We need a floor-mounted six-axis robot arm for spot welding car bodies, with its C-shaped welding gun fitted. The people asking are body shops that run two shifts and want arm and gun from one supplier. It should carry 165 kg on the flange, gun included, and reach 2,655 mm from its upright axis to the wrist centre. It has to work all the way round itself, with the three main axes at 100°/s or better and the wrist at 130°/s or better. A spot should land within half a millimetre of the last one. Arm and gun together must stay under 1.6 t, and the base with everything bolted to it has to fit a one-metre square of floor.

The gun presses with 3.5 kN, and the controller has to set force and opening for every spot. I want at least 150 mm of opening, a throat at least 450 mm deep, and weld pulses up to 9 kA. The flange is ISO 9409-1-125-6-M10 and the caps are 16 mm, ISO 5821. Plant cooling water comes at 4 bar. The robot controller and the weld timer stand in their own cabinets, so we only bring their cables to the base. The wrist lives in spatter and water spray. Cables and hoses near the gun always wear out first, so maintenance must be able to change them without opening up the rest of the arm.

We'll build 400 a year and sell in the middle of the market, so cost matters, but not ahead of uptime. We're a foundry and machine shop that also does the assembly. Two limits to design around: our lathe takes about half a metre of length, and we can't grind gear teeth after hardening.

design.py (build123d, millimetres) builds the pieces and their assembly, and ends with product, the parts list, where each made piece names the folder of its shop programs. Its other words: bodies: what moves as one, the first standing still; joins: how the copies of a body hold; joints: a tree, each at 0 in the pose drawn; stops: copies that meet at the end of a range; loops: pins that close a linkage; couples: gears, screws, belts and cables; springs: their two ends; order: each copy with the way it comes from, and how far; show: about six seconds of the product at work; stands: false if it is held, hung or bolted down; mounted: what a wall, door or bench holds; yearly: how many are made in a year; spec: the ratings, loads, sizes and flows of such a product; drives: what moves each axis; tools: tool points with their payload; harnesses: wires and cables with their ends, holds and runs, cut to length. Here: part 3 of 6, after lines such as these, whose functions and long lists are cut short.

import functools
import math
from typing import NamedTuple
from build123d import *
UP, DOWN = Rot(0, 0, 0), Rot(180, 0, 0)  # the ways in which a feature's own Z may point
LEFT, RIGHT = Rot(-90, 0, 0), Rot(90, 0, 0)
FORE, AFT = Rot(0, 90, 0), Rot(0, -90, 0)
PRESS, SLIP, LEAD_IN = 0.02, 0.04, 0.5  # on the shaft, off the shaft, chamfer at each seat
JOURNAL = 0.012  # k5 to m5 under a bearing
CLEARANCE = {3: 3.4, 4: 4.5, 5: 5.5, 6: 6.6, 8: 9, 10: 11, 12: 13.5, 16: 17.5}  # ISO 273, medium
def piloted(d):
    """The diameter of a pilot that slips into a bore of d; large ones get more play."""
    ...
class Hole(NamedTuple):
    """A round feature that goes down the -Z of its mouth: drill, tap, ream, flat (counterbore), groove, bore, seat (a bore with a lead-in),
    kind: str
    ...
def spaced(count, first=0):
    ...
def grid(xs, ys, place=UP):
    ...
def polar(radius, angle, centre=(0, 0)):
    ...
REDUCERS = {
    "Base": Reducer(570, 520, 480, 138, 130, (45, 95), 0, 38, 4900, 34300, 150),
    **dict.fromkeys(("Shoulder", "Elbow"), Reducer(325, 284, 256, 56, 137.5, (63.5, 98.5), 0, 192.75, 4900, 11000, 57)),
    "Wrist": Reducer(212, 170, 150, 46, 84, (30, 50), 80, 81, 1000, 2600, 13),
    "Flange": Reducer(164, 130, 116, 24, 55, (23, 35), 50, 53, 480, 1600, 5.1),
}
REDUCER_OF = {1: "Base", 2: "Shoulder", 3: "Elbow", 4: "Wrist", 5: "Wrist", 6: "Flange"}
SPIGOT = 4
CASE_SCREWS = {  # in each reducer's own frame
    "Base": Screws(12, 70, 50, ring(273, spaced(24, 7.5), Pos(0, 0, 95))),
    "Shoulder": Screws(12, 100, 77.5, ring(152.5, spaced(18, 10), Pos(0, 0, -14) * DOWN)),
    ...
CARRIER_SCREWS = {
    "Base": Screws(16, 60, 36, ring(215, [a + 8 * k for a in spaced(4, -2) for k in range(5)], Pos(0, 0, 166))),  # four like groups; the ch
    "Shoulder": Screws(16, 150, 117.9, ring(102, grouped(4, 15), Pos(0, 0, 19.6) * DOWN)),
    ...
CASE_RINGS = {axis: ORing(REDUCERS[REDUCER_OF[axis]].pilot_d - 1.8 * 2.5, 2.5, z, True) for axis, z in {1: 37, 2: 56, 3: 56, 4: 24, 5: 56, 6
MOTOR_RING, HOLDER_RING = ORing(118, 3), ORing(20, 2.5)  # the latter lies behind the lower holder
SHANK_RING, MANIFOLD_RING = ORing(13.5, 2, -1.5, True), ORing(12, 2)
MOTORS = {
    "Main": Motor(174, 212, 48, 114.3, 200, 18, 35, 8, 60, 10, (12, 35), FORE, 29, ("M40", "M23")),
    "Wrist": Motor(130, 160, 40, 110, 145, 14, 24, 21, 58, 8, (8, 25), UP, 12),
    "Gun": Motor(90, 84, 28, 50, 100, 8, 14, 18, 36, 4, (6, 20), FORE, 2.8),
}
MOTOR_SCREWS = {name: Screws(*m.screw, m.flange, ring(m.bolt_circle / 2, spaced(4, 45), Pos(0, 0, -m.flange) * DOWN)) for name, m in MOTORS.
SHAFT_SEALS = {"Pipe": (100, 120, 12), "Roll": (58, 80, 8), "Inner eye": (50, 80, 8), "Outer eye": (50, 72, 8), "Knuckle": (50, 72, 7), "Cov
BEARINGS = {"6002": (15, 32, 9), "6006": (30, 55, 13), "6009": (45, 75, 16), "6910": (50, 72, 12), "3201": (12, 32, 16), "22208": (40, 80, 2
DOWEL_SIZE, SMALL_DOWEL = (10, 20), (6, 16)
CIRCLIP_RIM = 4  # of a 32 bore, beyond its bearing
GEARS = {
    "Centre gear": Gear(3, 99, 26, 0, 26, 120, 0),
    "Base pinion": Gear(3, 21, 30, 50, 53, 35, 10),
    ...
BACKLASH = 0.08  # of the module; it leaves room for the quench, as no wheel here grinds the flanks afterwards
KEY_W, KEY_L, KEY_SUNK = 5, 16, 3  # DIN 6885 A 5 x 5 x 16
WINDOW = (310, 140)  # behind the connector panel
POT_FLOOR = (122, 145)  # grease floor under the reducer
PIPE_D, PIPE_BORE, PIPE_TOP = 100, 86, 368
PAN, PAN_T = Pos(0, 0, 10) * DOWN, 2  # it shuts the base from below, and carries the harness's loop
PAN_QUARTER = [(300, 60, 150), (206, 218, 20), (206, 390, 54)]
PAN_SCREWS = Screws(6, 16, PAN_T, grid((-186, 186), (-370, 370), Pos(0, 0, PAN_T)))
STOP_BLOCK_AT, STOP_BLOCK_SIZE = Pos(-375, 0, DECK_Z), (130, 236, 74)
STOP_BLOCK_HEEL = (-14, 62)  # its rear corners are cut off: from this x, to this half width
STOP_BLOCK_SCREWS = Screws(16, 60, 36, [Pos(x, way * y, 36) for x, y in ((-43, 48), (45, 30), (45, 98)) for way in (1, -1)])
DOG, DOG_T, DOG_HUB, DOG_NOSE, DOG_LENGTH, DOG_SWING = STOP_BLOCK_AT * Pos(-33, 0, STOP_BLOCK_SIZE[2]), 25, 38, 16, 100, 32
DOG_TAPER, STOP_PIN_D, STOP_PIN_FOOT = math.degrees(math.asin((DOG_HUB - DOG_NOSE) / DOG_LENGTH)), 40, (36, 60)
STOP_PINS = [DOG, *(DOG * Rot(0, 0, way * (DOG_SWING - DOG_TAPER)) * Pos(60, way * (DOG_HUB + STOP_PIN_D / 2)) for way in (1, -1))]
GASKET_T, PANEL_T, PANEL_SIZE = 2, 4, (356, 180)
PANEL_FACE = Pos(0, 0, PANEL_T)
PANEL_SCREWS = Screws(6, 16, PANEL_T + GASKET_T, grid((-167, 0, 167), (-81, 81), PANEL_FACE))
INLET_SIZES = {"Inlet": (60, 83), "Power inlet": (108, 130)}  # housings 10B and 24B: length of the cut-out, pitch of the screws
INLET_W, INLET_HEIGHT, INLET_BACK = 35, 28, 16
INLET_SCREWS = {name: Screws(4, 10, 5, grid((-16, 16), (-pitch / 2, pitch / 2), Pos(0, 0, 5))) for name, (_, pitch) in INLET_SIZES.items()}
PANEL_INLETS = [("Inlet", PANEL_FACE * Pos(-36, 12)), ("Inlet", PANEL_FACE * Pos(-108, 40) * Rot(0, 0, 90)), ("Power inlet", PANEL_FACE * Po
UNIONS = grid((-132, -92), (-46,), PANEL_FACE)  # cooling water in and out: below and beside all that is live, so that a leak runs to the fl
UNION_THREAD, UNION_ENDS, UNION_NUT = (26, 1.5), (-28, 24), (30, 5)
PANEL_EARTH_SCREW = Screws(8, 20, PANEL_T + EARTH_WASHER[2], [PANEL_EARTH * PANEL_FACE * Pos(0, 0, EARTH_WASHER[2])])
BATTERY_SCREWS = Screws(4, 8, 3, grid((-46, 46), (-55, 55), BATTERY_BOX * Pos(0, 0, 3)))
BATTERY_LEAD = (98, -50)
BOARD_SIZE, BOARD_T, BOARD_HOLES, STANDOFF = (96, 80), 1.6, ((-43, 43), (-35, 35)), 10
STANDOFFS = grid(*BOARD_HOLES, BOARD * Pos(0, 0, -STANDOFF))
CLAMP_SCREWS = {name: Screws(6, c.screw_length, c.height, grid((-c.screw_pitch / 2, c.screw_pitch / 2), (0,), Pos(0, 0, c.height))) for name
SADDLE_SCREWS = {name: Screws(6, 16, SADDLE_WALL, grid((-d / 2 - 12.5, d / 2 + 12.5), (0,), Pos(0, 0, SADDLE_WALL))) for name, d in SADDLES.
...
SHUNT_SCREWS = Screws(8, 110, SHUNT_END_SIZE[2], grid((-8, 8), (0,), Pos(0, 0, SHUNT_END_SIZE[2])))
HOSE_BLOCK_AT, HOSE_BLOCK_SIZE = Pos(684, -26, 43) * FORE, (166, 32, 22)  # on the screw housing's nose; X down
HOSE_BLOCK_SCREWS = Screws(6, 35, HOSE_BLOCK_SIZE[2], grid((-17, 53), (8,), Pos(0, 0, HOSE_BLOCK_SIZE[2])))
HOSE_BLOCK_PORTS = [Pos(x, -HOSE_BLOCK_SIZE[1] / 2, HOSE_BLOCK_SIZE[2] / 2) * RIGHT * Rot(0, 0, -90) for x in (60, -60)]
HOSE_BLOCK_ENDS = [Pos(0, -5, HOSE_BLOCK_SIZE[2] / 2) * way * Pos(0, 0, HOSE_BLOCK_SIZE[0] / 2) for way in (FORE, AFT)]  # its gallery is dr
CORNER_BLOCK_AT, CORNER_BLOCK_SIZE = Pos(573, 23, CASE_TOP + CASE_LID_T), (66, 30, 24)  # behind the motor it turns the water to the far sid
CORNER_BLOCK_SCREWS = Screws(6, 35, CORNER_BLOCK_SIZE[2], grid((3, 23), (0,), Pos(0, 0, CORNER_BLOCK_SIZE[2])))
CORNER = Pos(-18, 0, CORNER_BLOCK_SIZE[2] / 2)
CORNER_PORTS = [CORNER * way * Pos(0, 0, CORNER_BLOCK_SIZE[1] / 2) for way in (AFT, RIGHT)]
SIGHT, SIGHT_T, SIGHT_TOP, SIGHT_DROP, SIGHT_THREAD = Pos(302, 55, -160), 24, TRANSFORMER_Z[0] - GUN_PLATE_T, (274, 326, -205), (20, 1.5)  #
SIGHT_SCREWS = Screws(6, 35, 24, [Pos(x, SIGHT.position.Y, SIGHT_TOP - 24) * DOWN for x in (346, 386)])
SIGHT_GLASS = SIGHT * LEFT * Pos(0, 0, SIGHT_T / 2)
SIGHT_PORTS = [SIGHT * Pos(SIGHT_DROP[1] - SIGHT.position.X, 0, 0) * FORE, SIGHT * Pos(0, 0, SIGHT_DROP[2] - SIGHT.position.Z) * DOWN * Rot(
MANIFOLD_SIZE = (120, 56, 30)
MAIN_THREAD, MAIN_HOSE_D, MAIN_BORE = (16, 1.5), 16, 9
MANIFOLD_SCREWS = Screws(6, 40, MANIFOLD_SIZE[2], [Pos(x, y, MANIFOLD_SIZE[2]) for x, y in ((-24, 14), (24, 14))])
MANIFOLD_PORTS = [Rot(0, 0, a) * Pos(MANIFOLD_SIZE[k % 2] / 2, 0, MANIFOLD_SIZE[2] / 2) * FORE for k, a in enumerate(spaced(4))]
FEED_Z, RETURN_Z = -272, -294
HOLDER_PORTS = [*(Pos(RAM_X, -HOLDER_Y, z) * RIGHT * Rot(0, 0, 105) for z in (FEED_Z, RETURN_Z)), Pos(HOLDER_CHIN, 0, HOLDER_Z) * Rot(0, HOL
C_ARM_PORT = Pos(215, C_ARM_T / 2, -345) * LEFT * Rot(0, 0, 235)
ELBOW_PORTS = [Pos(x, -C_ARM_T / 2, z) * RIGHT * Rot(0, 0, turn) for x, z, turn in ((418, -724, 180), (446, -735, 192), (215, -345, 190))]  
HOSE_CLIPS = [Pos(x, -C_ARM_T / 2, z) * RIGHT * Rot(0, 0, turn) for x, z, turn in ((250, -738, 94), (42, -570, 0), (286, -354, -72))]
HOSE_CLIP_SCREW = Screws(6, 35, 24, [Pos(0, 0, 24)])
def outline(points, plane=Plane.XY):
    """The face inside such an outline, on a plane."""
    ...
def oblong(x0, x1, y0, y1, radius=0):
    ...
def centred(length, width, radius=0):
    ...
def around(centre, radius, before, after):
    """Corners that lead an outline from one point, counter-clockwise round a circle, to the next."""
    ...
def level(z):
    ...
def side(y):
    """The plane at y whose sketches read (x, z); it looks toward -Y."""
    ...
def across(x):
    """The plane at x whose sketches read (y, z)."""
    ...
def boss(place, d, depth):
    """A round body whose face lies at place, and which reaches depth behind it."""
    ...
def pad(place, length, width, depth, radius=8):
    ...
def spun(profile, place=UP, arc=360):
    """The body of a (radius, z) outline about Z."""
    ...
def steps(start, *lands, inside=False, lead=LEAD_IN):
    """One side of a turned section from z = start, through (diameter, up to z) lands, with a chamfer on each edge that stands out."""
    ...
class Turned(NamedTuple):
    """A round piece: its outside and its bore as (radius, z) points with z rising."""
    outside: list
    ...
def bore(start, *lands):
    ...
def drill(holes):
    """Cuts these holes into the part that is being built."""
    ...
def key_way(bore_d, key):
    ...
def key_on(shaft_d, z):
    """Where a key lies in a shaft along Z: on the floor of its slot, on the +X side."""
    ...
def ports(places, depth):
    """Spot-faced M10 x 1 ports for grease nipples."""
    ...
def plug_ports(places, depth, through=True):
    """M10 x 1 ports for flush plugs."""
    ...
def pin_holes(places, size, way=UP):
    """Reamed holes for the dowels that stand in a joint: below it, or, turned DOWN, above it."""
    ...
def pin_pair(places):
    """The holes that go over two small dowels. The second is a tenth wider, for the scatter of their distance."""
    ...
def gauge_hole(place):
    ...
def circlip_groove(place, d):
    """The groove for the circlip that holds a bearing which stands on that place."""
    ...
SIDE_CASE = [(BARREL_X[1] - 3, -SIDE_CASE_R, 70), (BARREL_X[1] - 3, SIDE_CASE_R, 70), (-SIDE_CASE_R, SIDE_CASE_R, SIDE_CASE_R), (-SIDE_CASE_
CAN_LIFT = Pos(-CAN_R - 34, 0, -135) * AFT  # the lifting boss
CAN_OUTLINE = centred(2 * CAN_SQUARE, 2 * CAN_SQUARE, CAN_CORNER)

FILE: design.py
CAN_HOLES = [
    *[Hole("ream", place, DOWEL_SIZE[0], 11) for place in CAN_DOWELS],
    *FRONT_SCREWS.tapped(through=CAN_FLANGE),
    *[Hole("seat", way * Pos(0, 0, CAN_BOSS), PIN_D + 4, 24, True) for way in (LEFT, RIGHT)],
    *LID_SCREWS.on(LID).tapped(), *[Hole("tap", place, 12, CAN_FLOOR, True) for place in JACK_HOLES],
]


@functools.cache
def can_casting():
    rear, front = CAN_ENDS
    with BuildPart() as can:
        revolve(outline([(0, rear), (LID_D / 2 + 2, rear), (LID_D / 2 + 6, rear + 4), (CAN_R, rear + 8, 26), (CAN_R, front), (0, front)], Plane.XZ))
        extrude(outline(CAN_OUTLINE, level(front)), -CAN_FLANGE)
        add([boss(way * Pos(0, 0, CAN_BOSS), 90, 30) for way in (LEFT, RIGHT)])
        add(spun([(0, -73), (24, -73), (18, 0, 6), (0, 0)], CAN_LIFT))
        revolve(outline([(0, rear), (LID_HOLE / 2, rear), (LID_HOLE / 2, rear + CAN_FLOOR), (CAN_BORE / 2, rear + CAN_FLOOR, 16), (CAN_BORE / 2, front), (0, front)], Plane.XZ), mode=Mode.SUBTRACT)
    return can.part


def make_balancer_can():
    with BuildPart() as can:
        add(can_casting())
        drill(CAN_HOLES)
    return can.part


CUP_FRONT = CUP_SEAT + CUP_DEPTH
CUP_SECTION = [(0, CUP_FRONT), (56, CUP_FRONT, 6), (61, CUP_SEAT, 2), (CUP_D / 2 - 1, CUP_SEAT, 3), (CUP_D / 2, CUP_SEAT - CUP_T), (48, CUP_SEAT - CUP_T), (43, CUP_FRONT - CUP_FLOOR, 5), (0, CUP_FRONT - CUP_FLOOR)]
CUP_HOLES = [Hole("flat", Pos(0, 0, CUP_FRONT), ROD_THREAD + 0.2, CUP_FLOOR, True)]


def make_spring_cup():
    with BuildPart() as cup:
        revolve(outline(CUP_SECTION, Plane.XZ))
        drill(CUP_HOLES)
    return cup.part


GUSSET_HOLES = [Hole("drill", Pos(x, 34, z) * LEFT, 9, 68, True) for x, z in ((486, -105), (472, -50))]  # for the milling fixture
GUN_BODY_HOLES = [
    *GUSSET_HOLES,
    *[hole for place in CRADLES for hole in CRADLE_FRONT_SCREWS.on(place).clear(sunk=1)],
    Hole("seat", RAM * Pos(0, 0, DECK[1]), GUIDE_BUSHES["Ram"][1], DECK[1] - NOSE_Z, True),
    Hole("ream", Pos(GUIDE_X, 0, DECK[1]), GUIDE_BUSHES["Rod"][1], DECK[1] - NOSE_Z, True),
    *[Hole("seat", nose * DOWN, *SCRAPERS[name][1:]) for name, nose in NOSES.items()], *ports([RAM_NIPPLE], 18),
    *pin_holes(STACK_DOWELS[0], SMALL_DOWEL), *pin_holes([place * CRADLE_DOWELS[1] for place in CRADLES], SMALL_DOWEL, DOWN),
    *BARREL_SCREWS.clear(sunk=1),
    *[hole for seat in C_ARM_SCREWS.tapped() for hole in (Hole("flat", seat.mouth, BOLT_SLEEVE[1], SLEEVE_SUNK),
                                                          Hole("tap", seat.mouth * Pos(0, 0, -SLEEVE_SUNK), seat.d, LUG_Y[1] - LUG_Y[0] - SLEEVE_SUNK, True))],
]


def mirrored(half):
    """A closed outline from its half at +Y."""
    return [(x, -y, *radius) for x, y, *radius in half] + half[::-1]


def barrel_outline(_, front, half, crease, spine):
    return mirrored([(BARREL_REAR, spine, spine - 6), (crease - 14, spine, 14), (crease, half, 8), (front, half, BARREL_NOSE_R)])


@functools.cache
def gun_body_casting():
    wall, top = CRADLE_X[1], TRANSFORMER_Z[1] + GUN_PLATE_T
    with BuildPart() as body:
        extrude(outline(oblong(-CRADLE_Y - 2, CRADLE_Y + 2, DECK[0], top + 3, 8), across(wall)), WALL_T)
        extrude(outline(oblong(wall + 5, RAM_X, -BARREL_ROWS[0][2], 34), level(DECK[0])), DECK[1] - DECK[0] - 3)
        extrude(outline(barrel_outline(*BARREL_ROWS[0]), level(DECK[0])), DECK[1] - DECK[0])
        for y in (-22, 34):  # gussets
            extrude(outline([(wall + 5, DECK[0]), (wall + 66, DECK[0]), (wall + 66, DECK[1], 10), (wall + WALL_T, top - 20), (wall + 5, top - 20)], side(y)), 12)
        # noses for the ram and its guide rod; the C-arm's lug and a keel lead the weld force straight into them
        add([spun([(0, NOSE_Z), (r - 2, NOSE_Z, 4), (r, DECK[1] - 3), (0, DECK[1] - 3)], Pos(x, 0, 0)) for x, r in ((RAM_X, NOSE_R - 5), (GUIDE_X, 36))])
        extrude(outline([(570, DECK[0] + 12, 6), (wall + 10, DECK[0] + 12), (388, -196, 20), (388, -284, 10), (510, -284, 16), (550, -190, 30)], side(LUG_Y[1] - 3)), LUG_Y[1] - LUG_Y[0] - 3)
        extrude(outline([(500, DECK[0] + 6), (500, -280, 6), (516, -280, 6), (522, NOSE_Z + 6, 12), (GUIDE_X, NOSE_Z + 6), (GUIDE_X, DECK[0] + 6)], side(26)), 64)
        extrude(outline(oblong(GUIDE_X, RAM_X, -24, 24), level(DECK[0] + 6)), NOSE_Z - DECK[0])
        add(boss(RAM_NIPPLE, 24, 12))
        add(pad(INSULATORS[1] * Pos(0, 0, INSULATOR_T) * DOWN, *INSULATOR_SIZE, 6))
        add([boss(RAM * Pos(0, 0, DECK[1]), RAM_D, 100), boss(Pos(GUIDE_X, 0, DECK[1]), 12, 100)], mode=Mode.SUBTRACT)
    return body.part


def make_gun_body():
    with BuildPart() as body:
        add(gun_body_casting())
        drill(GUN_BODY_HOLES)
    return body.part

BARREL_HOLES = [*BARREL_SCREWS.tapped(), *CASE_LID_SCREWS.tapped(), *HOSE_BLOCK_SCREWS.on(HOSE_BLOCK_AT).tapped(), *pin_pair(STACK_DOWELS[0]), *pin_holes(STACK_DOWELS[1], SMALL_DOWEL)]
BARREL_PAD, BARREL_PAD_SIZE = HOSE_BLOCK_AT * Pos(18, 4), (96, 24)


@functools.cache
def barrel_casting():
    room_d, *slots = BARREL_ROOM
    with BuildPart() as housing:
        loft([outline(barrel_outline(*row), level(row[0])) for row in BARREL_ROWS])
        add(pad(BARREL_PAD, *BARREL_PAD_SIZE, 18))
        with BuildSketch(level(DECK[1])) as room:
            with Locations(RAM):
                Circle(room_d / 2)
            for x, half in slots:
                with Locations(((x + RAM_X) / 2, 0)):
                    SlotOverall(abs(x - RAM_X), 2 * half)
            fillet([corner for corner in room.vertices() if abs(math.hypot(corner.X - RAM_X, corner.Y) - room_d / 2) < 0.01], 6)
        extrude(amount=BARREL_TOP - DECK[1], mode=Mode.SUBTRACT)
    return housing.part


def make_screw_housing():
    with BuildPart() as housing:
        add(barrel_casting())
        drill(BARREL_HOLES)
    return housing.part


# ================================================================ turned pieces
def turned(shape, holes=()):
    with BuildPart() as part:
        revolve(shape.section)
        drill(holes)
    return part.part


def plain_ring(inside, outside, length, lead=0.3):
    return turned(Turned(steps(0, (outside, length), lead=lead), steps(0, (inside, length), inside=True, lead=lead)))


def key_slots(d, middles):
    """Mills slots for parallel keys into the shaft that is being built."""
    for z in middles:
        extrude(outline(centred(KEY_L, KEY_W, KEY_W / 2), Plane(key_on(d, z))), KEY_SUNK + 1, mode=Mode.SUBTRACT)


CABLE_PIPE = Turned(steps(POT_FLOOR[0], (PIPE_D - 2 + 4.5 * PRESS, POT_FLOOR[1]), (PIPE_D, PIPE_TOP)), steps(POT_FLOOR[0], (PIPE_BORE, PIPE_TOP), inside=True, lead=2))


def make_cable_pipe():
    return turned(CABLE_PIPE)


TRUNNION_PIN = Turned(steps(-67, (PIN_D - SLIP, -46.5), (PIN_SHANK - SLIP, 0), (96, PIN_HEAD)))
TRUNNION_PIN_HOLES = TRUNNION_SCREWS.clear(sunk=PIN_HEAD - TRUNNION_SCREWS.grip)


def make_trunnion_pin():
    return turned(TRUNNION_PIN, TRUNNION_PIN_HOLES)


EYE_PIN = Turned(steps(-PIN_LENGTH, (PIN_D - SLIP, -100), (PIN_D + JOURNAL, BALANCER_Y + BEARINGS["22208"][2] / 2 - PIN_PAD.position.Y), (PIN_SHANK - SLIP, 0), (80, PIN_HEAD)))
EYE_PIN_HOLES = PIN_SCREWS.clear(sunk=PIN_HEAD - PIN_SCREWS.grip)


def make_eye_pin():
    return turned(EYE_PIN, EYE_PIN_HOLES)


BALANCER_ROD = Turned(steps(ROD_REAR, (ROD_TAIL[0], ROD_REAR + ROD_TAIL[1]), (ROD_THREAD, CUP_FRONT), (ROD_D - SLIP, -EYE_SHANK), (ROD_THREAD, ROD_REAR + ROD_LENGTH), lead=2))
ROD_RELIEF = (31.5, -EYE_SHANK, 12)  # diameter, from, width
ROD_THREADS = [(ROD_REAR + ROD_TAIL[1], CUP_FRONT - CUP_FLOOR + 6), (ROD_REAR + ROD_LENGTH, ROD_RELIEF[1] + ROD_RELIEF[2])]


def relief(d, start, width):
    revolve(outline(oblong(d / 2, d, start, start + width), Plane.XZ), mode=Mode.SUBTRACT)


def flats(across_flats, start, length):
    """Mills two spanner flats on the round piece that is being built."""
    with BuildSketch(level(start)) as outside:
        Rectangle(2 * across_flats, 2 * across_flats)
        Rectangle(2 * across_flats, across_flats, mode=Mode.SUBTRACT)
    extrude(outside.sketch, length, mode=Mode.SUBTRACT)


def make_balancer_rod():
    with BuildPart() as rod:
        revolve(BALANCER_ROD.section)
        relief(*ROD_RELIEF)
        flats(ROD_TAIL[2], ROD_REAR, ROD_TAIL[1])
    return rod.part


SCRAPER_SEAT = GUIDE_FLANGE[1] - SCRAPERS["Balancer"][2]
GUIDE_BUSH = Turned(steps(-GUIDE_LENGTH, (GUIDE_D - 2, -FRONT_T), (GUIDE_D - SLIP, 0), GUIDE_FLANGE), bore(-GUIDE_LENGTH, (GUIDE_LINER[1], SCRAPER_SEAT), (SCRAPERS["Balancer"][1], GUIDE_FLANGE[1])))
GUIDE = BALANCER * Pos(0, 0, CAN_ENDS[1] + FRONT_T)
GUIDE_LINERS = [GUIDE * Pos(0, 0, z) for z in (1 - GUIDE_LENGTH, SCRAPER_SEAT - 1 - GUIDE_LINER[2])]


def make_guide_bush():
    return turned(GUIDE_BUSH, GUIDE_SCREWS.clear())


WRIST_ADAPTER = Turned(steps(ADAPTER_X[0], (2 * ADAPTER_R - 8, ADAPTER_X[0] + 4), (2 * ADAPTER_R, ADAPTER_X[1]), (NECK_PILOT - SLIP, ADAPTER_X[1] + SPIGOT)),
                       bore(ADAPTER_X[0], (REDUCERS["Wrist"].spigot_d, ADAPTER_X[0] + SPIGOT + 1), (40, TUBE_X[0] - 1), (TUBE_SEAT, ADAPTER_X[1] + SPIGOT)))
CARRIER_4 = Pos(0, 0, ADAPTER_X[0] - REDUCERS["Wrist"].length)
WRIST_ADAPTER_HOLES = CARRIER_SCREWS["Forearm"].on(CARRIER_4).clear(sunk=20) + WRIST_SCREWS.within(FORE).tapped()


def make_wrist_adapter():
    return turned(WRIST_ADAPTER, WRIST_ADAPTER_HOLES)


BEARING_TUBE = Turned(steps(TUBE_X[0], (TUBE_SEAT + 4.5 * PRESS, ADAPTER_X[1] + SPIGOT), (TUBE_D, TUBE_X[1])), bore(TUBE_X[0], (48, TUBE_X[1] - BEARINGS["6006"][2]), (BEARINGS["6006"][1] - PRESS, TUBE_X[1])))  # the bearing is pressed in


def make_bearing_tube():
    return turned(BEARING_TUBE)


CROSS_BEARINGS = (SLEEVE_Z[0], SLEEVE_Z[1] - BEARINGS["6002"][2])
CROSS_SEAT = BEARINGS["6002"][1] - JOURNAL  # a light press fit round the bearings
CROSS_SLEEVE = Turned(steps(SLEEVE_Z[0], (SLEEVE_D - SLIP / 2, SIDE_FLOOR), (SLEEVE_FLANGE[0], SIDE_FLOOR + SLEEVE_FLANGE[1]), (44, SLEEVE_Z[1])),
                      bore(SLEEVE_Z[0], (CROSS_SEAT, SLEEVE_Z[0] + BEARINGS["6002"][2]), (28, CROSS_BEARINGS[1]), (CROSS_SEAT, SLEEVE_Z[1])))


def make_cross_sleeve():
    return turned(CROSS_SLEEVE, SLEEVE_SCREWS.clear())


CROSS_D, CROSS_KEYS = BEARINGS["6002"][0], (CROSS_SHAFT_Z[0] + 10, CROSS_SHAFT_Z[1] - 10)
CROSS_SHAFT = Turned(steps(CROSS_SHAFT_Z[0], (CROSS_D + JOURNAL, SLEEVE_Z[0] + BEARINGS["6002"][2]), (19, CROSS_BEARINGS[1]), (CROSS_D + JOURNAL, CROSS_SHAFT_Z[1])))


def make_cross_shaft():
    with BuildPart() as shaft:
        revolve(CROSS_SHAFT.section)
        key_slots(CROSS_D, CROSS_KEYS)
    return shaft.part


def drive_shaft(name):
    """One of the three shafts that run inside each other from the elbow to the wrist: bright bar or drawn tube, ground to its seats at both ends."""
    bar, inside, seat, start, end, rear, front, keys = SHAFTS[name]
    hollow = [(inside, RACE_FLOOR), (RACE[0], end)] if name == "Bend" else [(inside, end)]
    with BuildPart() as shaft:
        revolve(Turned(steps(start, (seat + JOURNAL, start + rear), (bar, end - front), (FRONT_SEATS[name], end), lead=0), steps(start, *hollow, lead=0)).section)
        ends = shaft.faces().sort_by(Axis.Z)
        chamfer([face.outer_wire().edge() for face in (ends[0], ends[-1])], TWIST_LEAD if name == "Twist" else SHAFT_LEAD)
        key_slots(seat, keys)
    return shaft.part


STEADY_BUSH = Turned(steps(0, (SHAFTS["Bend"][1] - 0.3, 24), lead=0.6), steps(0, (SHAFTS["Twist"][0] + 0.1, 24), inside=True, lead=0.3))  # it is bonded on the twist shaft, and runs in the bend shaft


def make_steady_bush():
    return turned(STEADY_BUSH)


def make_roll_shaft():
    return drive_shaft("Roll")


def make_bend_shaft():
    return drive_shaft("Bend")


def make_twist_shaft():
    return drive_shaft("Twist")


WRIST_COVER = Turned([(COVER_R - 0.5, -COVER_SKIRT), (COVER_R, 0.5 - COVER_SKIRT), (COVER_R, COVER_T - 10), (COVER_R - 14, COVER_T)])
WRIST_COVER_SCREWS = CARRIER_SCREWS["Wrist"].within(DOWN)._replace(grip=4)
WRIST_COVER_HOLES = [*WRIST_COVER_SCREWS.clear(), Hole("tap", COVER_PLUG, 10, COVER_T - 2, True, 1), Hole("flat", Pos(0, 0, COVER_T), 36, 2)]
COVER_SEAL = Pos(0, 0, SHAFT_SEALS["Cover"][2] - COVER_SKIRT) * DOWN
COVER_RECESSES = [Hole("seat", Pos(0, 0, -COVER_SKIRT) * DOWN, *SHAFT_SEALS["Cover"][1:]), Hole("flat", COVER_SEAL, SHAFT_SEALS["Cover"][1] - 8, -COVER_SEAL.position.Z)]
KIDNEY_R = math.hypot(*tuple(WRIST_COVER_SCREWS.seats[0].position)[:2])


def make_wrist_cover():
    with BuildPart() as cover:
        revolve(WRIST_COVER.section)
        with BuildSketch(level(COVER_T)):
            for post in spaced(3):
                SlotArc(Edge.make_circle(KIDNEY_R, start_angle=-KIDNEY_ARC / 2, end_angle=KIDNEY_ARC / 2), KIDNEY_W, rotation=post)
        extrude(amount=WRIST_COVER_SCREWS.grip - COVER_T, mode=Mode.SUBTRACT)
        drill(COVER_RECESSES + WRIST_COVER_HOLES)
    return cover.part


TOOL_FLANGE = Turned(steps(-FLANGE_T, (FLANGE_D, 0)))
CARRIER_6 = Pos(0, 0, -FLANGE_T - REDUCERS["Flange"].length)
TOOL_FLANGE_HOLES = [Hole("seat", Pos(0, 0, -FLANGE_T) * DOWN, REDUCERS["Flange"].spigot_d, SPIGOT + 1), Hole("seat", UP, FLANGE_RECESS, 6),
                     *CARRIER_SCREWS["Flange"].on(CARRIER_6).clear(sunk=9), *SPACER_SCREWS.tapped(through=FLANGE_T), Hole("ream", DOWEL, DOWEL_SIZE[0], 11),
                     gauge_hole(Pos(-FLANGE_D / 2, 0, -FLANGE_T / 2) * AFT)]


def make_tool_flange():
    return turned(TOOL_FLANGE, TOOL_FLANGE_HOLES)


GUN_ADAPTER = Turned(steps(-5, (FLANGE_RECESS - SLIP, 0), (SPACER_D, SPACER_LENGTH)), bore(-5, (60, SPACER_LENGTH)))
GUN_ADAPTER_HOLES = [*SPACER_SCREWS.clear(sunk=SPACER_LENGTH - SPACER_SCREWS.grip), *BACK_SCREWS.on(Pos(0, 0, SPACER_LENGTH + DISC_T)).tapped(), Hole("drill", DOWEL * DOWN, DOWEL_SIZE[0] + 0.1, 12),
                     *pin_holes([Pos(0, 0, SPACER_LENGTH) * place for place in DISC_DOWELS[:2]], DOWEL_SIZE)]


def make_gun_adapter():
    return turned(GUN_ADAPTER, GUN_ADAPTER_HOLES)


def shank_section(name):
    (thread, deep), (cap, socket), length = SHANK_THREAD, CAP_SOCKET, SHANKS[name]
    taper = [((cap + PRESS - CAP_TAPER * z) / 2, length + z) for z in (-2, socket - 1.5)]
    return Turned([(thread / 2 - 1.2, -deep), (thread / 2, 1.2 - deep), (thread / 2, 0), (SHANK_D / 2, 0), *SHANK_COLLARS[name], (CAP_SIZE[0] / 2, taper[0][1]), *taper],
                  [(WATER_BORE / 2, -deep), (WATER_BORE / 2, taper[1][1])])


def shank(name):
    with BuildPart() as part:
        revolve(shank_section(name).section)
        relief(*SHANK_RELIEF)
        flats(SHANK_FLATS[0], 0, SHANK_FLATS[1])
    return part.part


def make_upper_shank():
    return shank("Upper")


def make_lower_shank():
    return shank("Lower")


# ================================================================ gears
def teeth(module, count):
    """The face of an involute wheel, 20 degrees, with a tooth on +X."""
    pitch_r, pressure = module * count / 2, math.radians(20)
    base_r, root_r, tip_r = pitch_r * math.cos(pressure), pitch_r - 1.25 * module, pitch_r + module
    foot_r = max(base_r, root_r)

    def half(r):
        roll = math.acos(min(1, base_r / r))
        return math.degrees((math.pi / 2 - BACKLASH) / count + math.tan(pressure) - pressure - math.tan(roll) + roll)

    edges = []
    for a in spaced(count):
        for way in (-1, 1):
            edges.append(Edge.make_three_point_arc(*(polar(r, a + way * half(r)) for r in (foot_r, (foot_r + tip_r) / 2, tip_r))))
            if foot_r > root_r:
                edges.append(Edge.make_line(*(polar(r, a + way * half(r)) for r in (root_r, foot_r))))
        edges.append(Edge.make_line(*(polar(tip_r, a + way * half(tip_r)) for way in (-1, 1))))
        edges.append(Edge.make_line(polar(root_r, a + half(root_r)), polar(root_r, a + 360 / count - half(root_r))))
    return Face(Wire(edges))


def gear_blank(name):
    g = GEARS[name]
    hub = [(g.hub_d, g.length)] if g.hub_d else []
    recess = [g.recess] if g.recess else []
    return Turned(steps(0, (g.tip_d, g.face), *hub, lead=0), bore(0, *recess, (g.ground_bore, g.length)))


def gear(name, holes=()):
    g = GEARS[name]
    with BuildPart() as wheel:
        extrude(teeth(g.module, g.teeth), g.face, dir=(0, 0, 1))
        if g.hub_d:
            add(boss(Pos(0, 0, g.length), g.hub_d, g.length - g.face))
        revolve(Turned(gear_blank(name).bore).section, mode=Mode.SUBTRACT)
        if g.key:
            extrude(outline(key_way(g.bore, g.key)), g.length, mode=Mode.SUBTRACT)
        drill(holes)
    return wheel.part


CENTRE_GEAR_HOLES = CENTRE_GEAR_SCREWS.clear(sunk=10)


def make_centre_gear():
    return gear("Centre gear", CENTRE_GEAR_HOLES)


def make_base_pinion():
    return gear("Base pinion")


def make_roll_pinion():
    return gear("Roll pinion")


def make_roll_gear():
    return gear("Roll gear")


def make_wrist_pinion():
    return gear("Wrist pinion")


def make_bend_gear():
    return gear("Bend gear")


def make_twist_gear():
    return gear("Twist gear")


CROSS_GEAR_HOLES = [Hole("drill", Pos(seat.position.X, seat.position.Y) * DOWN, 12, GEARS["Cross gear"].face, True) for seat in SLEEVE_SCREWS.seats]


def make_cross_gear():
    return gear("Cross gear", CROSS_GEAR_HOLES)


def make_gun_gear():
    return gear("Gun gear")


def make_gun_pinion():
    return gear("Gun pinion")


# ================================================================ plates and blocks
class Plate(NamedTuple):
    """A piece of one outline, from z = bottom to top, with windows right through it, and holes."""
    edge: list
    bottom: float
    top: float
    holes: list
    windows: list = []


def plate(shape):
    with BuildPart() as part:
        extrude(outline(shape.edge, level(shape.bottom)), shape.top - shape.bottom)
        for window in shape.windows:
            extrude(outline(window, level(shape.bottom)), shape.top - shape.bottom, mode=Mode.SUBTRACT)
        drill(shape.holes)
    return part.part


def moved(points, place):
    return [(*tuple((place * Pos(x, y)).position)[:2], r) for x, y, r in points]


def laid_flat(holes):
    """Holes of the gun, for a piece that is drawn lying on its side: its (x, y) are the gun's (x, z)."""
    return [hole._replace(mouth=LEFT * hole.mouth) for hole in holes]


def inlet_cut(name, place):
    return moved(centred(INLET_W, INLET_SIZES[name][0], 3), place)


STOP_BLOCK_HALF = [(STOP_BLOCK_SIZE[0] / 2, STOP_BLOCK_SIZE[1] / 2, 12), (STOP_BLOCK_HEEL[0], STOP_BLOCK_SIZE[1] / 2, 40), (-STOP_BLOCK_SIZE[0] / 2, STOP_BLOCK_HEEL[1], 20)]
STOP_BLOCK = Plate([(x, way * y, radius) for way in (1, -1) for x, y, radius in STOP_BLOCK_HALF[::way]], 0, STOP_BLOCK_SIZE[2], [
    *STOP_BLOCK_SCREWS.clear(sunk=STOP_BLOCK_SIZE[2] - STOP_BLOCK_SCREWS.grip), *[Hole("seat", STOP_BLOCK_AT.inverse() * place, STOP_PIN_FOOT[0], STOP_PIN_FOOT[1] + 2) for place in STOP_PINS]])
STOP_DOG = Plate([(-DOG_HUB, way * DOG_HUB * math.tan(math.radians(45 + DOG_TAPER / 2)), DOG_HUB) for way in (1, -1)]
                 + [(DOG_LENGTH + DOG_NOSE, way * DOG_NOSE * math.tan(math.radians(45 - DOG_TAPER / 2)), DOG_NOSE) for way in (-1, 1)], 0, DOG_T, [Hole("seat", Pos(0, 0, DOG_T), STOP_PIN_D, DOG_T, True)])
STOP_PIN = Turned(steps(-STOP_PIN_FOOT[1], (STOP_PIN_FOOT[0] + 2.5 * PRESS, 0), (STOP_PIN_D - SLIP, DOG_T + 0.2), (STOP_PIN_D + 8, DOG_T + 6)))
BASE_PAN = Plate([(sx * x, sy * y, radius) for sx, sy in ((1, 1), (-1, 1), (-1, -1), (1, -1)) for x, y, radius in PAN_QUARTER[::sx * sy]], 0, PAN_T, PAN_SCREWS.clear())


def make_base_pan():
    return plate(BASE_PAN)


def make_stop_block():
    return plate(STOP_BLOCK)


def make_stop_dog():
    return plate(STOP_DOG)


def make_stop_pin():
    return turned(STOP_PIN)


INDEX = Plate([(-20, -24, 4), (20, -24, 4), (20, 26, 4), (9, 36, 6), (9, 68, 2), (0, 78, 1), (-9, 68, 2), (-9, 36, 6), (-20, 26, 4)], 0, INDEX_T, INDEX_SCREWS.clear())


def make_index_plate():
    return plate(INDEX)


CONNECTOR_PANEL = Plate(centred(*PANEL_SIZE, 8), 0, PANEL_T, [
    *PANEL_SCREWS._replace(grip=PANEL_T).clear(), *BATTERY_SCREWS.tapped(through=PANEL_T), *PANEL_EARTH_SCREW.clear(),
    *[hole for name, place in PANEL_INLETS for hole in INLET_SCREWS[name].on(place).tapped(through=PANEL_T)],
    *[Hole("drill", place, UNION_THREAD[0] + 0.5, PANEL_T, True) for place in UNIONS], Hole("drill", PANEL_FACE * Pos(*BATTERY_LEAD), 14, PANEL_T, True),
    *[Hole("tap", place, 3, PANEL_T, True) for place in STANDOFFS]], [inlet_cut(*inlet) for inlet in PANEL_INLETS])


def make_connector_panel():
    return plate(CONNECTOR_PANEL)


PANEL_GASKET = Plate(centred(*PANEL_SIZE, 8), -GASKET_T, 0, PANEL_SCREWS.clear(), [centred(*WINDOW, 15)])


def make_panel_gasket():
    return plate(PANEL_GASKET)


CLAMP_HANGER = Plate([(-40, 13, 6), (-40, -13, 6), (-16, -13, 6), (-16, -HANGER_DROP - 44, 6), (16, -HANGER_DROP - 44, 6), (16, -13, 6), (40, -13, 6), (40, 13, 6)], 0, HANGER_T,
                     HANGER_SCREWS.clear() + CLAMP_SCREWS["Large"].on(HANGER_CLAMP).tapped(through=HANGER_T))


def make_clamp_hanger():
    return plate(CLAMP_HANGER)


JUNCTION_PLATE = Plate(centred(*JUNCTION_SIZE, 8), 0, JUNCTION_T, [
    *JUNCTION_SCREWS.tapped(), *INLET_SCREWS["Inlet"].on(JUNCTION_INLET).tapped(through=JUNCTION_T), *[Hole("drill", place, UNION_THREAD[0] + 0.5, JUNCTION_T, True) for place in JUNCTION_UNIONS],
    *[Hole("tap", place, COUPLER_THREAD[0], JUNCTION_T, True, COUPLER_THREAD[1]) for place in COUPLERS], *JUNCTION_BOX_SCREWS.on(JUNCTION_BOX_AT).clear()], [inlet_cut("Inlet", JUNCTION_INLET)])


def make_junction_plate():
    return plate(JUNCTION_PLATE)


JUNCTION_POCKET = centred(*JUNCTION_ROOM[:2], 11)
JUNCTION_BOX = Plate(centred(*JUNCTION_BOX_SIZE[:2], 8), -JUNCTION_BOX_SIZE[2], 0, [
    Hole("tap", GLAND, GLAND_THREAD[0], JUNCTION_BOX_SIZE[2] - JUNCTION_ROOM[2], True, GLAND_THREAD[1]), *JUNCTION_BOX_SCREWS.tapped()])
JUNCTION_GASKET = Plate(JUNCTION_BOX.edge, 0, GASKET_T, JUNCTION_BOX_SCREWS.clear(), [JUNCTION_POCKET])


def make_junction_box():
    with BuildPart() as box:
        add(plate(JUNCTION_BOX))
        extrude(outline(JUNCTION_POCKET), -JUNCTION_ROOM[2], mode=Mode.SUBTRACT)
    return box.part


def make_junction_gasket():
    return plate(JUNCTION_GASKET)


OUTRIGGER_PLATE = Plate([(232, 46, 14), (232, -60, 40), (160, -114, 60), (-26, -114, 6), (-26, -286, 6), (6, -286, 20), (64, -244, 60), (200, -175, 80), (366, -66, 30), (370, -8, 16),
                         (294, 6, 20), (284, 46, 14)], 0, OUTRIGGER_T, [
    *OUTRIGGER_SCREWS.clear(), *JUNCTION_SCREWS.on(JUNCTION).within(OUTRIGGER).clear(),
    *[hole for screws in (SADDLE_SCREWS["Large"].on(OUTRIGGER_SADDLE), CLAMP_SCREWS["Small"].on(OUTRIGGER_CLAMP)) for hole in screws.within(OUTRIGGER).tapped(through=OUTRIGGER_T)]])


def make_outrigger():
    return plate(OUTRIGGER_PLATE)


FRONT_PLATE = Plate(CAN_OUTLINE, CAN_ENDS[1], CAN_ENDS[1] + FRONT_T, [
    Hole("seat", Pos(0, 0, CAN_ENDS[1] + FRONT_T), GUIDE_D, FRONT_T, True), *FRONT_SCREWS.clear(sunk=FRONT_T - FRONT_SCREWS.grip),
    *[Hole("drill", place * DOWN, DOWEL_SIZE[0] + 0.1, 12) for place in CAN_DOWELS], *GUIDE_SCREWS.on(Pos(0, 0, CAN_ENDS[1] + FRONT_T)).tapped()])


def make_front_plate():
    return plate(FRONT_PLATE)


CAN_LID = Plate(centred(LID_D, LID_D, LID_D / 2), 0, LID_T, LID_SCREWS.clear())


def make_can_lid():
    return plate(CAN_LID)


EYE = ROD * RIGHT  # the rod comes in along -Y
EYE_PLUG = Pos(0, EYE_R, 0) * LEFT  # for grease
LOCK_SCREWS = [Pos(0, LOCK_SCREW_Z) * way for way in (UP, DOWN)]
ROD_EYE = Plate([(-28, -62, 24), (-28, -EYE_SHANK, 3), (28, -EYE_SHANK, 3), (28, -62, 24), *around((0, 0), EYE_R, (28, -62), (-28, -62))], -EYE_T / 2, EYE_T / 2, [
    Hole("seat", Pos(0, 0, EYE_T / 2), BEARINGS["22208"][1], (EYE_T + BEARINGS["22208"][2]) / 2), Hole("flat", Pos(0, 0, -BEARINGS["22208"][2] / 2), 72, (EYE_T - BEARINGS["22208"][2]) / 2, True),
    Hole("tap", Pos(0, -EYE_SHANK, 0) * RIGHT, ROD_THREAD, ROD_ENDS[1] + 6, fine=ROD_PITCH),
    circlip_groove(Pos(0, 0, BEARINGS["22208"][2] / 2) * DOWN, BEARINGS["22208"][1]), *plug_ports([EYE_PLUG], 15),
    *[Hole("tap", place * Pos(0, 0, EYE_T / 2), LOCK_SCREW[0], (EYE_T - ROD_THREAD) / 2 + 1, True) for place in LOCK_SCREWS]])


def make_rod_eye():
    return plate(ROD_EYE)


SIDE_PLATE = Plate(SIDE_CASE, 0, SIDE_COVER_T, [
    *SIDE_SCREWS.clear(), *[Hole("tap", place, 10, SIDE_COVER_T, True, 1) for place in SIDE_PLUGS], *CLAMP_SCREWS["Small"].on(SIDE_CLAMP).tapped(through=SIDE_COVER_T)])


def make_side_cover():
    return plate(SIDE_PLATE)


INSULATING_DISC = Plate(centred(SPACER_D, SPACER_D, SPACER_D / 2), 0, DISC_T, [
    *BUSHES["Flange"].holes(BACK_SCREWS, DISC_T, DISC_T), *pin_holes(DISC_DOWELS[:2], DOWEL_SIZE, DOWN), *pin_holes(DISC_DOWELS[2:], DOWEL_SIZE)])


def make_insulating_disc():
    return plate(INSULATING_DISC)

GUN_BACK = Plate(oblong(-TRANSFORMER_Z[1] - GUN_PLATE_T - 2, GUN_PLATE_T + 2 - TRANSFORMER_Z[0], -78, 78, 14), 0, BACK_T, [
    *BUSHES["Flange"].holes(BACK_SCREWS, BACK_FLOOR, BACK_FLOOR),
    *[Hole("flat", Pos(seat.position.X, seat.position.Y, BACK_T), BUSHES["Flange"].collar[0] + 1, BACK_T - BACK_FLOOR) for seat in BACK_SCREWS.seats],
    *[hole for place in CRADLES for hole in CRADLE_REAR_SCREWS.on(place).within(BACK_PLATE).clear()],
    *pin_holes([Pos(0, 0, -DISC_T) * place for place in DISC_DOWELS[2:]], DOWEL_SIZE, DOWN), *pin_holes([BACK_PLATE.inverse() * place * CRADLE_DOWELS[0] for place in CRADLES], SMALL_DOWEL, DOWN)])


def make_back_plate():
    return plate(GUN_BACK)


CRADLE_PLATE = Plate(oblong(*CRADLE_X, -CRADLE_Y, CRADLE_Y, 2), 0, GUN_PLATE_T, [
    *TRANSFORMER_SCREWS.clear(sunk=GUN_PLATE_T - TRANSFORMER_SCREWS.grip), *CRADLE_REAR_SCREWS.tapped(), *CRADLE_FRONT_SCREWS.tapped(), *pin_holes(CRADLE_DOWELS, SMALL_DOWEL),
    *TERMINAL_BOX_SCREWS.on(TERMINAL_BOX).within(CRADLES[0]).tapped(through=GUN_PLATE_T), *SIGHT_SCREWS.within(CRADLES[1]).tapped(through=GUN_PLATE_T)],
    [oblong(*CRADLE_WINDOW[:2], -CRADLE_WINDOW[2], CRADLE_WINDOW[2], 11)])


def make_cradle_plate():
    return plate(CRADLE_PLATE)


BOX_FOOT, BOX_ROOM = centred(TERMINAL_BOX_SIZE[0], 2 * CRADLE_Y, 8), centred(TERMINAL_BOX_SIZE[0] - 2 * BOX_WALL - 6, TERMINAL_BOX_SIZE[1] - 2 * BOX_WALL, 6)
BOX_GASKET = Plate(BOX_FOOT, -GASKET_T, 0, TERMINAL_BOX_SCREWS.clear(), [BOX_ROOM])


def make_box_gasket():
    return plate(BOX_GASKET)


def eye_outline():
    (front, front_r, _), (rear, rear_r, _) = LIFTING_EYES
    throat, saddle, heel = (436, 94, 6), (362, 180, 60), (256, 96, 10)
    return [(390, 44, 4), (436, 44, 4), throat, *around(front, front_r, throat, saddle), saddle, *around(rear, rear_r, saddle, heel), heel, (390, 96, 8)]


LIFTING_BRACKET = Plate(eye_outline(), -TRANSFORMER_Y - BRACKET_T, -TRANSFORMER_Y, laid_flat([
    *BRACKET_SCREWS.clear(), *[Hole("drill", Pos(x, TRANSFORMER_Y, z) * RIGHT, d, BRACKET_T, True) for (x, z), _, d in LIFTING_EYES]]), [[(304, 128, 6), (392, 122, 8), (392, 158, 8), (322, 166, 8)]])


def make_lifting_bracket():
    return plate(LIFTING_BRACKET)


CASE_OUTLINE = barrel_outline(*BARREL_ROWS[-1])
GEAR_POCKET = mirrored([(RAM_X - 34, 34, 33), (RAM_X + 6, 34, 33), (RAM_X + 64, 14, 14)])
GEAR_CASE = Plate(CASE_OUTLINE, BARREL_TOP, CASE_TOP, [
    Hole("seat", RAM * Pos(0, 0, BARREL_TOP) * DOWN, BEARINGS["3201"][1], BEARINGS["3201"][2] + CIRCLIP_RIM), Hole("flat", RAM * Pos(0, 0, CASE_FLOOR), 27, 5, True),
    circlip_groove(THRUST_BEARING, BEARINGS["3201"][1]), *pin_pair(STACK_DOWELS[1]), *pin_holes(STACK_DOWELS[2], SMALL_DOWEL), *CASE_LID_SCREWS.clear()])


def make_gear_case():
    with BuildPart() as case:
        add(plate(GEAR_CASE))
        extrude(outline(GEAR_POCKET, level(CASE_TOP)), CASE_FLOOR - CASE_TOP, mode=Mode.SUBTRACT)
    return case.part


LID_FLOOR = CASE_LID_SCREWS.seats[0].position.Z - CASE_TOP
LID_SEAT, PINION_WAY = 6, 36  # the motor's seat has a floor, which covers the gear case's rim; the pinion passes through it
MOTOR_PLATE = Plate(mirrored([CASE_OUTLINE[-1], (596, CASE_OUTLINE[-1][1], 30), (614, 46, 20), (705, 46, 10)]), CASE_TOP, CASE_TOP + CASE_LID_T, [
    Hole("seat", GUN_MOTOR * DOWN, MOTORS["Gun"].pilot_d, LID_SEAT), Hole("flat", GUN_MOTOR * DOWN, PINION_WAY, CASE_LID_T, True),
    *CASE_LID_SCREWS._replace(grip=LID_FLOOR).clear(sunk=CASE_LID_T - LID_FLOOR),
    *[hole for screws in (MOTOR_SCREWS["Gun"].on(GUN_MOTOR), CORNER_BLOCK_SCREWS.on(CORNER_BLOCK_AT)) for hole in screws.tapped(through=CASE_LID_T)], *pin_pair(STACK_DOWELS[2])])


def make_motor_plate():
    return plate(MOTOR_PLATE)


def water_ports(places, depth=9):
    return [Hole("tap", place, 10, depth, fine=1) for place in places]


def cross_hole(place, width):
    return Hole("drill", place * CROSS_PIN * Pos(0, 0, width / 2), CROSS_PIN_SIZE[0], width, True)


YOKE = Plate(mirrored([(HOLDER_REAR, HOLDER_Y, 12), (582, HOLDER_Y, 20), (598, RAM_NECK[0] / 2, 20), (RAM_X + RAM_NECK[0] / 2, RAM_NECK[0] / 2, 17)]), RAM_Z[0] - YOKE_T, RAM_Z[0], [
    Hole("seat", RAM * Pos(0, 0, RAM_Z[0]), RAM_SPIGOT_D, YOKE_T, True), Hole("ream", Pos(GUIDE_X, 0, RAM_Z[0]), GUIDE_ROD_D - 2, YOKE_T, True),
    *BUSHES["Holder"].holes(HOLDER_SCREWS, RAM_Z[0], YOKE_T), cross_hole(RAM, RAM_NECK[0])])
HOLDER_INSULATOR = Plate(oblong(HOLDER_REAR - 2, RAM_X + 24, -HOLDER_Y - 3, HOLDER_Y + 3, 6), HOLDER_TOP, YOKE.bottom, BUSHES["Holder"].holes(HOLDER_SCREWS, YOKE.bottom, HOLDER_PAD_T))


def make_yoke():
    return plate(YOKE)


def make_holder_insulator():
    return plate(HOLDER_INSULATOR)


def shank_socket(place):
    return [Hole("tap", place, SHANK_THREAD[0], SHANK_THREAD[1] + 3, fine=SHANK_PITCH), Hole("flat", place, SHANK_GLAND, SHANK_RELIEF[2]), Hole("lead", place, SHANK_GLAND, 1.2)]


HOLDER_MOUTH = RAM * Pos(0, 0, HOLDER_Z) * DOWN
ELECTRODE_HOLDER = Plate(HOLDER, -HOLDER_Y, HOLDER_Y, laid_flat([
    *shank_socket(HOLDER_MOUTH), *HOLDER_SCREWS.tapped(), *SHUNT_SCREWS.on(SHUNT_FEET[1]).tapped(), *water_ports(HOLDER_PORTS),
    *[Hole("drill", place, 7, depth, pointed=True) for place, depth in zip(HOLDER_PORTS, (HOLDER_Y, HOLDER_Y, 32))],
    Hole("drill", HOLDER_MOUTH, 11, RETURN_Z + 3 - HOLDER_Z), Hole("drill", HOLDER_MOUTH, TUBE_BUSH[1], FEED_Z - HOLDER_Z, pointed=True)]))


def make_electrode_holder():
    return plate(ELECTRODE_HOLDER)


NOSE_DEPTH = LOWER_GRIP[1] - LOWER_GRIP[0]
NOSE_MOUTH = LOWER_FLOOR * Pos(0, 0, NOSE_DEPTH)
C_ARM_PLATE = Plate(C_ARM, -C_ARM_T / 2, C_ARM_T / 2, laid_flat([
    *[Hole("ream", place, BOLT_SLEEVE[1], C_ARM_T, True) for place in grid(*C_ARM_HOLES_AT, INSULATORS[1])], *STRAP_ARM_SCREWS.tapped(),
    Hole("seat", NOSE_MOUTH, LOWER_ROD_D, NOSE_DEPTH), Hole("flat", LOWER_FLOOR, HOLDER_RING.bore + 2 * HOLDER_RING.cord, 0.8 * HOLDER_RING.cord),
    *LOWER_SCREWS.clear(sunk=8), *LOWER_SCREWS.tapped(through=(C_ARM_T - SLIT_W) / 2),
    *[Hole("drill", NOSE_MOUTH, d, NOSE_DEPTH + k * LOWER_CHAMBER, pointed=True) for k, d in ((1, 14), (2, TUBE_BUSH[1]))],
    *water_ports([C_ARM_PORT, *ELBOW_PORTS]), Hole("drill", C_ARM_PORT, 7, C_ARM_T, True), *[Hole("drill", place, 8.5, C_ARM_T / 2 + 3, pointed=True) for place in ELBOW_PORTS[:2]],
    *[hole for place in HOSE_CLIPS for hole in HOSE_CLIP_SCREW.on(place).tapped()]]))


def make_c_arm():
    with BuildPart() as arm:
        extrude(outline(C_ARM), C_ARM_T / 2, both=True)
        fillet(arm.edges().filter_by(Plane.XY), C_ARM_EDGE)
        drill(C_ARM_PLATE.holes)
        with BuildSketch():
            SlotCenterPoint((LOWER_GRIP[1], SLIT_END[1]), SLIT_END, SLIT_SAW)
        extrude(amount=SLIT_W / 2, both=True, mode=Mode.SUBTRACT)
    return arm.part


INSULATOR = Plate(centred(*INSULATOR_SIZE, 8), 0, INSULATOR_T, [Hole("drill", place, BOLT_SLEEVE[1] + 0.5, INSULATOR_T, True) for place in grid(*C_ARM_HOLES_AT, Pos(0, 0, INSULATOR_T))])


def make_insulator():
    return plate(INSULATOR)


CLAMP_PLATE = Plate(INSULATOR.edge, 0, CLAMP_PLATE_T, [Hole("drill", place, CLEARANCE[C_ARM_SCREWS.d], CLAMP_PLATE_T, True) for place in grid(*C_ARM_HOLES_AT, Pos(0, 0, CLAMP_PLATE_T))])


def make_clamp_plate():
    return plate(CLAMP_PLATE)


def galleries(*sides):
    """Ports in these sides of a block, each drilled to its middle."""
    return water_ports([MANIFOLD_PORTS[k] for k in sides]) + [Hole("drill", MANIFOLD_PORTS[k], 8, MANIFOLD_SIZE[k % 2] / 2, pointed=True) for k in sides]


MANIFOLD = Plate(centred(*MANIFOLD_SIZE[:2], 4), 0, MANIFOLD_SIZE[2], [
    *MANIFOLD_SCREWS.clear(), *galleries(0, 2, 3), Hole("tap", MANIFOLD_PORTS[1], MAIN_THREAD[0], 13, fine=MAIN_THREAD[1]), Hole("drill", MANIFOLD_PORTS[1], 12, MANIFOLD_SIZE[1] / 2 + 6, pointed=True),
    Hole("drill", DOWN, 7, MANIFOLD_SIZE[2] / 2), Hole("flat", DOWN, MANIFOLD_RING.bore + 2 * MANIFOLD_RING.cord, 0.8 * MANIFOLD_RING.cord)])


def make_manifold():
    return plate(MANIFOLD)


def ways_to(middle, places):
    """Ports, each drilled on to the place where they meet."""
    return water_ports(places) + [Hole("drill", place, 8, round((place.position - middle.position).length) + 1, pointed=True) for place in places]


HOSE_BLOCK = Plate(centred(*HOSE_BLOCK_SIZE[:2], 3), 0, HOSE_BLOCK_SIZE[2], [
    *HOSE_BLOCK_SCREWS.clear(), *water_ports(HOSE_BLOCK_PORTS, 11), *ways_to(HOSE_BLOCK_ENDS[0] * Pos(0, 0, -HOSE_BLOCK_SIZE[0] / 2), HOSE_BLOCK_ENDS)])
CORNER_BLOCK = Plate(centred(*CORNER_BLOCK_SIZE[:2], 4), 0, CORNER_BLOCK_SIZE[2], CORNER_BLOCK_SCREWS.clear() + ways_to(CORNER, CORNER_PORTS))
SIGHT_BLOCK = Plate([(SIGHT_DROP[0], SIGHT_TOP), (SIGHT_DROP[0], SIGHT_DROP[2], 12), (*SIGHT_DROP[1:], 10), (SIGHT_DROP[1], SIGHT_TOP - SIGHT_SCREWS.grip, 9),
                     (400, SIGHT_TOP - SIGHT_SCREWS.grip, 5), (400, SIGHT_TOP)], -SIGHT.position.Y - SIGHT_T / 2, SIGHT_T / 2 - SIGHT.position.Y,
                    laid_flat([Hole("tap", SIGHT_GLASS, SIGHT_THREAD[0], 11, fine=SIGHT_THREAD[1]), *SIGHT_SCREWS.clear(), *ways_to(SIGHT, SIGHT_PORTS)]))


def make_hose_block():
    return plate(HOSE_BLOCK)


def make_corner_block():
    return plate(CORNER_BLOCK)


def make_sight_block():
    return plate(SIGHT_BLOCK)


# ================================================================ the gun's ram and conductors
# ram and guide rod are hardened, and ground under size for their hard chrome
RAM_SPIGOT = (RAM_SPIGOT_D + 2 * PRESS, RAM_Z[0] - YOKE_T + 0.5, RAM_Z[0])
RAM_TUBE = Turned(steps(RAM_SPIGOT[1], RAM_SPIGOT[::2], RAM_NECK, (RAM_D - 2 * SLIP, RAM_Z[1])), bore(RAM_SPIGOT[1], (20, RAM_Z[1] - BALL_NUT[1] - 1), (BALL_NUT[0], RAM_Z[1])))
RAM_HOLES = [*NUT_SCREWS.tapped(), cross_hole(UP, RAM_SPIGOT_D + 1)]


def make_ram():
    return turned(RAM_TUBE, RAM_HOLES)


GUIDE_ROD = Turned(steps(RAM_Z[0] - YOKE_T + 1, (GUIDE_ROD_D - 2 + 2 * PRESS, RAM_Z[0]), (GUIDE_ROD_D - 2 * SLIP, GUIDE_ROD_TOP)))


def make_guide_rod():
    return turned(GUIDE_ROD)


def bent_tube(inside, outside, rear, top, holes=()):
    """A tube that leaves the C-arm's nose and turns up to the lower cap."""
    with BuildPart() as tube:
        with BuildLine(Plane.XZ) as path:
            FilletPolyline((rear, LOWER_ROD_Z), (RAM_X, LOWER_ROD_Z), (RAM_X, top), radius=LOWER_BEND)
        with BuildSketch(Plane((rear, 0, LOWER_ROD_Z), z_dir=(1, 0, 0))):
            Circle(outside / 2)
            Circle(inside / 2, mode=Mode.SUBTRACT)
        sweep(path=path.line)
        drill(holes)
    return tube.part


LOWER_HOLDER_HOLES = shank_socket(RAM * Pos(0, 0, LOWER_ROD_TOP))
TUBE_TO_TIP = CAP_SIZE[1] - CAP_SOCKET[1] + WATER_TUBE_GAP


def make_lower_holder():
    return bent_tube(LOWER_ROD_BORE, LOWER_ROD_D, LOWER_GRIP[0], LOWER_ROD_TOP, LOWER_HOLDER_HOLES)


def make_lower_water_tube():
    return bent_tube(*WATER_TUBE, LOWER_GRIP[0] - LOWER_CHAMBER - TUBE_BUSH[2], TIP_Z - STROKE - TUBE_TO_TIP)


def make_tube_bush():
    inside, outside, length = TUBE_BUSH
    return plain_ring(inside - 0.3, outside + 0.4, length)


def make_upper_water_tube():
    return plain_ring(*WATER_TUBE, FEED_Z - 5 - TIP_Z - TUBE_TO_TIP, 0)


STRAP_X, STRAP_TOP = TERMINAL_X[0] - STRAP_T / 2, C_ARM[0][1] + STRAP_T / 2
STRAP_HOLES = STRAP_TERMINAL_SCREWS.clear() + STRAP_ARM_SCREWS.clear()


def make_copper_strap():
    rising = STRAP_X + 2 * STRAP_LOOP_R
    with BuildPart() as strap:
        with BuildLine(Plane.XZ) as path:
            Line((STRAP_X, STRAP_Z[0]), (STRAP_X, STRAP_Z[1]))
            CenterArc((STRAP_X + STRAP_LOOP_R, STRAP_Z[1]), STRAP_LOOP_R, 180, 180)
            FilletPolyline((rising, STRAP_Z[1]), (rising, STRAP_TOP), (STRAP_END, STRAP_TOP), radius=STRAP_BEND_R)
        with BuildSketch(Plane((STRAP_X, 0, STRAP_Z[0]))):
            Rectangle(STRAP_T, STRAP_W)
        sweep(path=path.line)
        drill(STRAP_HOLES)
    return strap.part


def make_battery_board():
    with BuildPart() as board:
        with BuildSketch():
            Rectangle(*BOARD_SIZE)
            with Locations(*grid(*BOARD_HOLES)):
                Circle(1.6, mode=Mode.SUBTRACT)
        extrude(amount=BOARD_T)
    return board.part


# ================================================================ bought: cycloidal reducers
def scalloped(radius, count, depth, z):
    """A round face with count shallow bites out of its rim."""
    step = 360 / count
    edges = [Edge.make_three_point_arc(polar(radius, a + k * step / 2), polar(radius - depth * k, a + (k + 0.5) * step / 2), polar(radius, a + (k + 1) * step / 2)) for a in spaced(count) for k in (0, 1)]
    return level(z) * Face(Wire(edges))


def reducer_sizes(name):
    """The reducer, its carrier's radius, the width of its main bearings, and the radii of the cranks' circle and of their planet gears."""
    r = REDUCERS[name]
    cranks = (r.carrier_d + r.bore_d) / 4 - 2
    return r, r.carrier_d / 2, min(r.carrier_d / 25, 12), cranks, cranks - r.bore_d / 2


def post_outline(name, angle, play=0):
    r, rim, race, _, _ = reducer_sizes(name)
    near, far, half = 0.75 * r.bore_d / 2 + 0.25 * rim - play, rim - race - 2 + play, 26 + play
    return [(*polar(near, angle - half), 2), (*polar(far, angle - half), 2), (*polar(far, angle - 9), 2), (*polar(far, angle + 9), 2), (*polar(far, angle + half), 2), (*polar(near, angle + half), 2)]


REDUCER_CASE_HOLES = {name: CASE_SCREWS[name].tapped(through=r.flange[1] - r.flange[0]) if name == "Shoulder" else CASE_SCREWS[name].clear() for name, r in REDUCERS.items()}
REDUCER_CARRIER_HOLES = {name: CARRIER_SCREWS[name].tapped() for name in REDUCERS} | {
    "Shoulder": CARRIER_SCREWS["Shoulder"].clear(), "Wrist": CARRIER_SCREWS["Wrist"].clear() + CARRIER_SCREWS["Forearm"].tapped()}
STACK = {"planets": (1 / 40, 1 / 8), "hold plate": (1 / 7, 0.32), "discs": (0.34, 0.51), "disc": 0.15, "output plate": 0.68, "case": 0.92}  # shares of a reducer's length
ECCENTRIC = 1


def make_reducer_case(name):
    r, rim, _, _, _ = reducer_sizes(name)
    low, high = STACK["discs"][0] * r.length, (STACK["discs"][1] + STACK["disc"]) * r.length
    with BuildPart() as case:
        revolve(Turned(steps(1, (piloted(r.pilot_d), r.flange[0]), (r.flange_d, r.flange[1]), (piloted(r.pilot_d), STACK["case"] * r.length)),
                       steps(1, (2 * rim + 4, low), (2 * rim - 8, high), (2 * rim + 4, STACK["case"] * r.length), lead=0)).section)
        extrude(scalloped(rim + 1.5, 40, rim / 60, low), high - low, dir=(0, 0, 1), mode=Mode.SUBTRACT)  # the ring of 40 pins
        add([spun(seal.groove) for axis, seal in CASE_RINGS.items() if REDUCER_OF[axis] == name], mode=Mode.SUBTRACT)
        drill(REDUCER_CASE_HOLES[name])
    return case.part
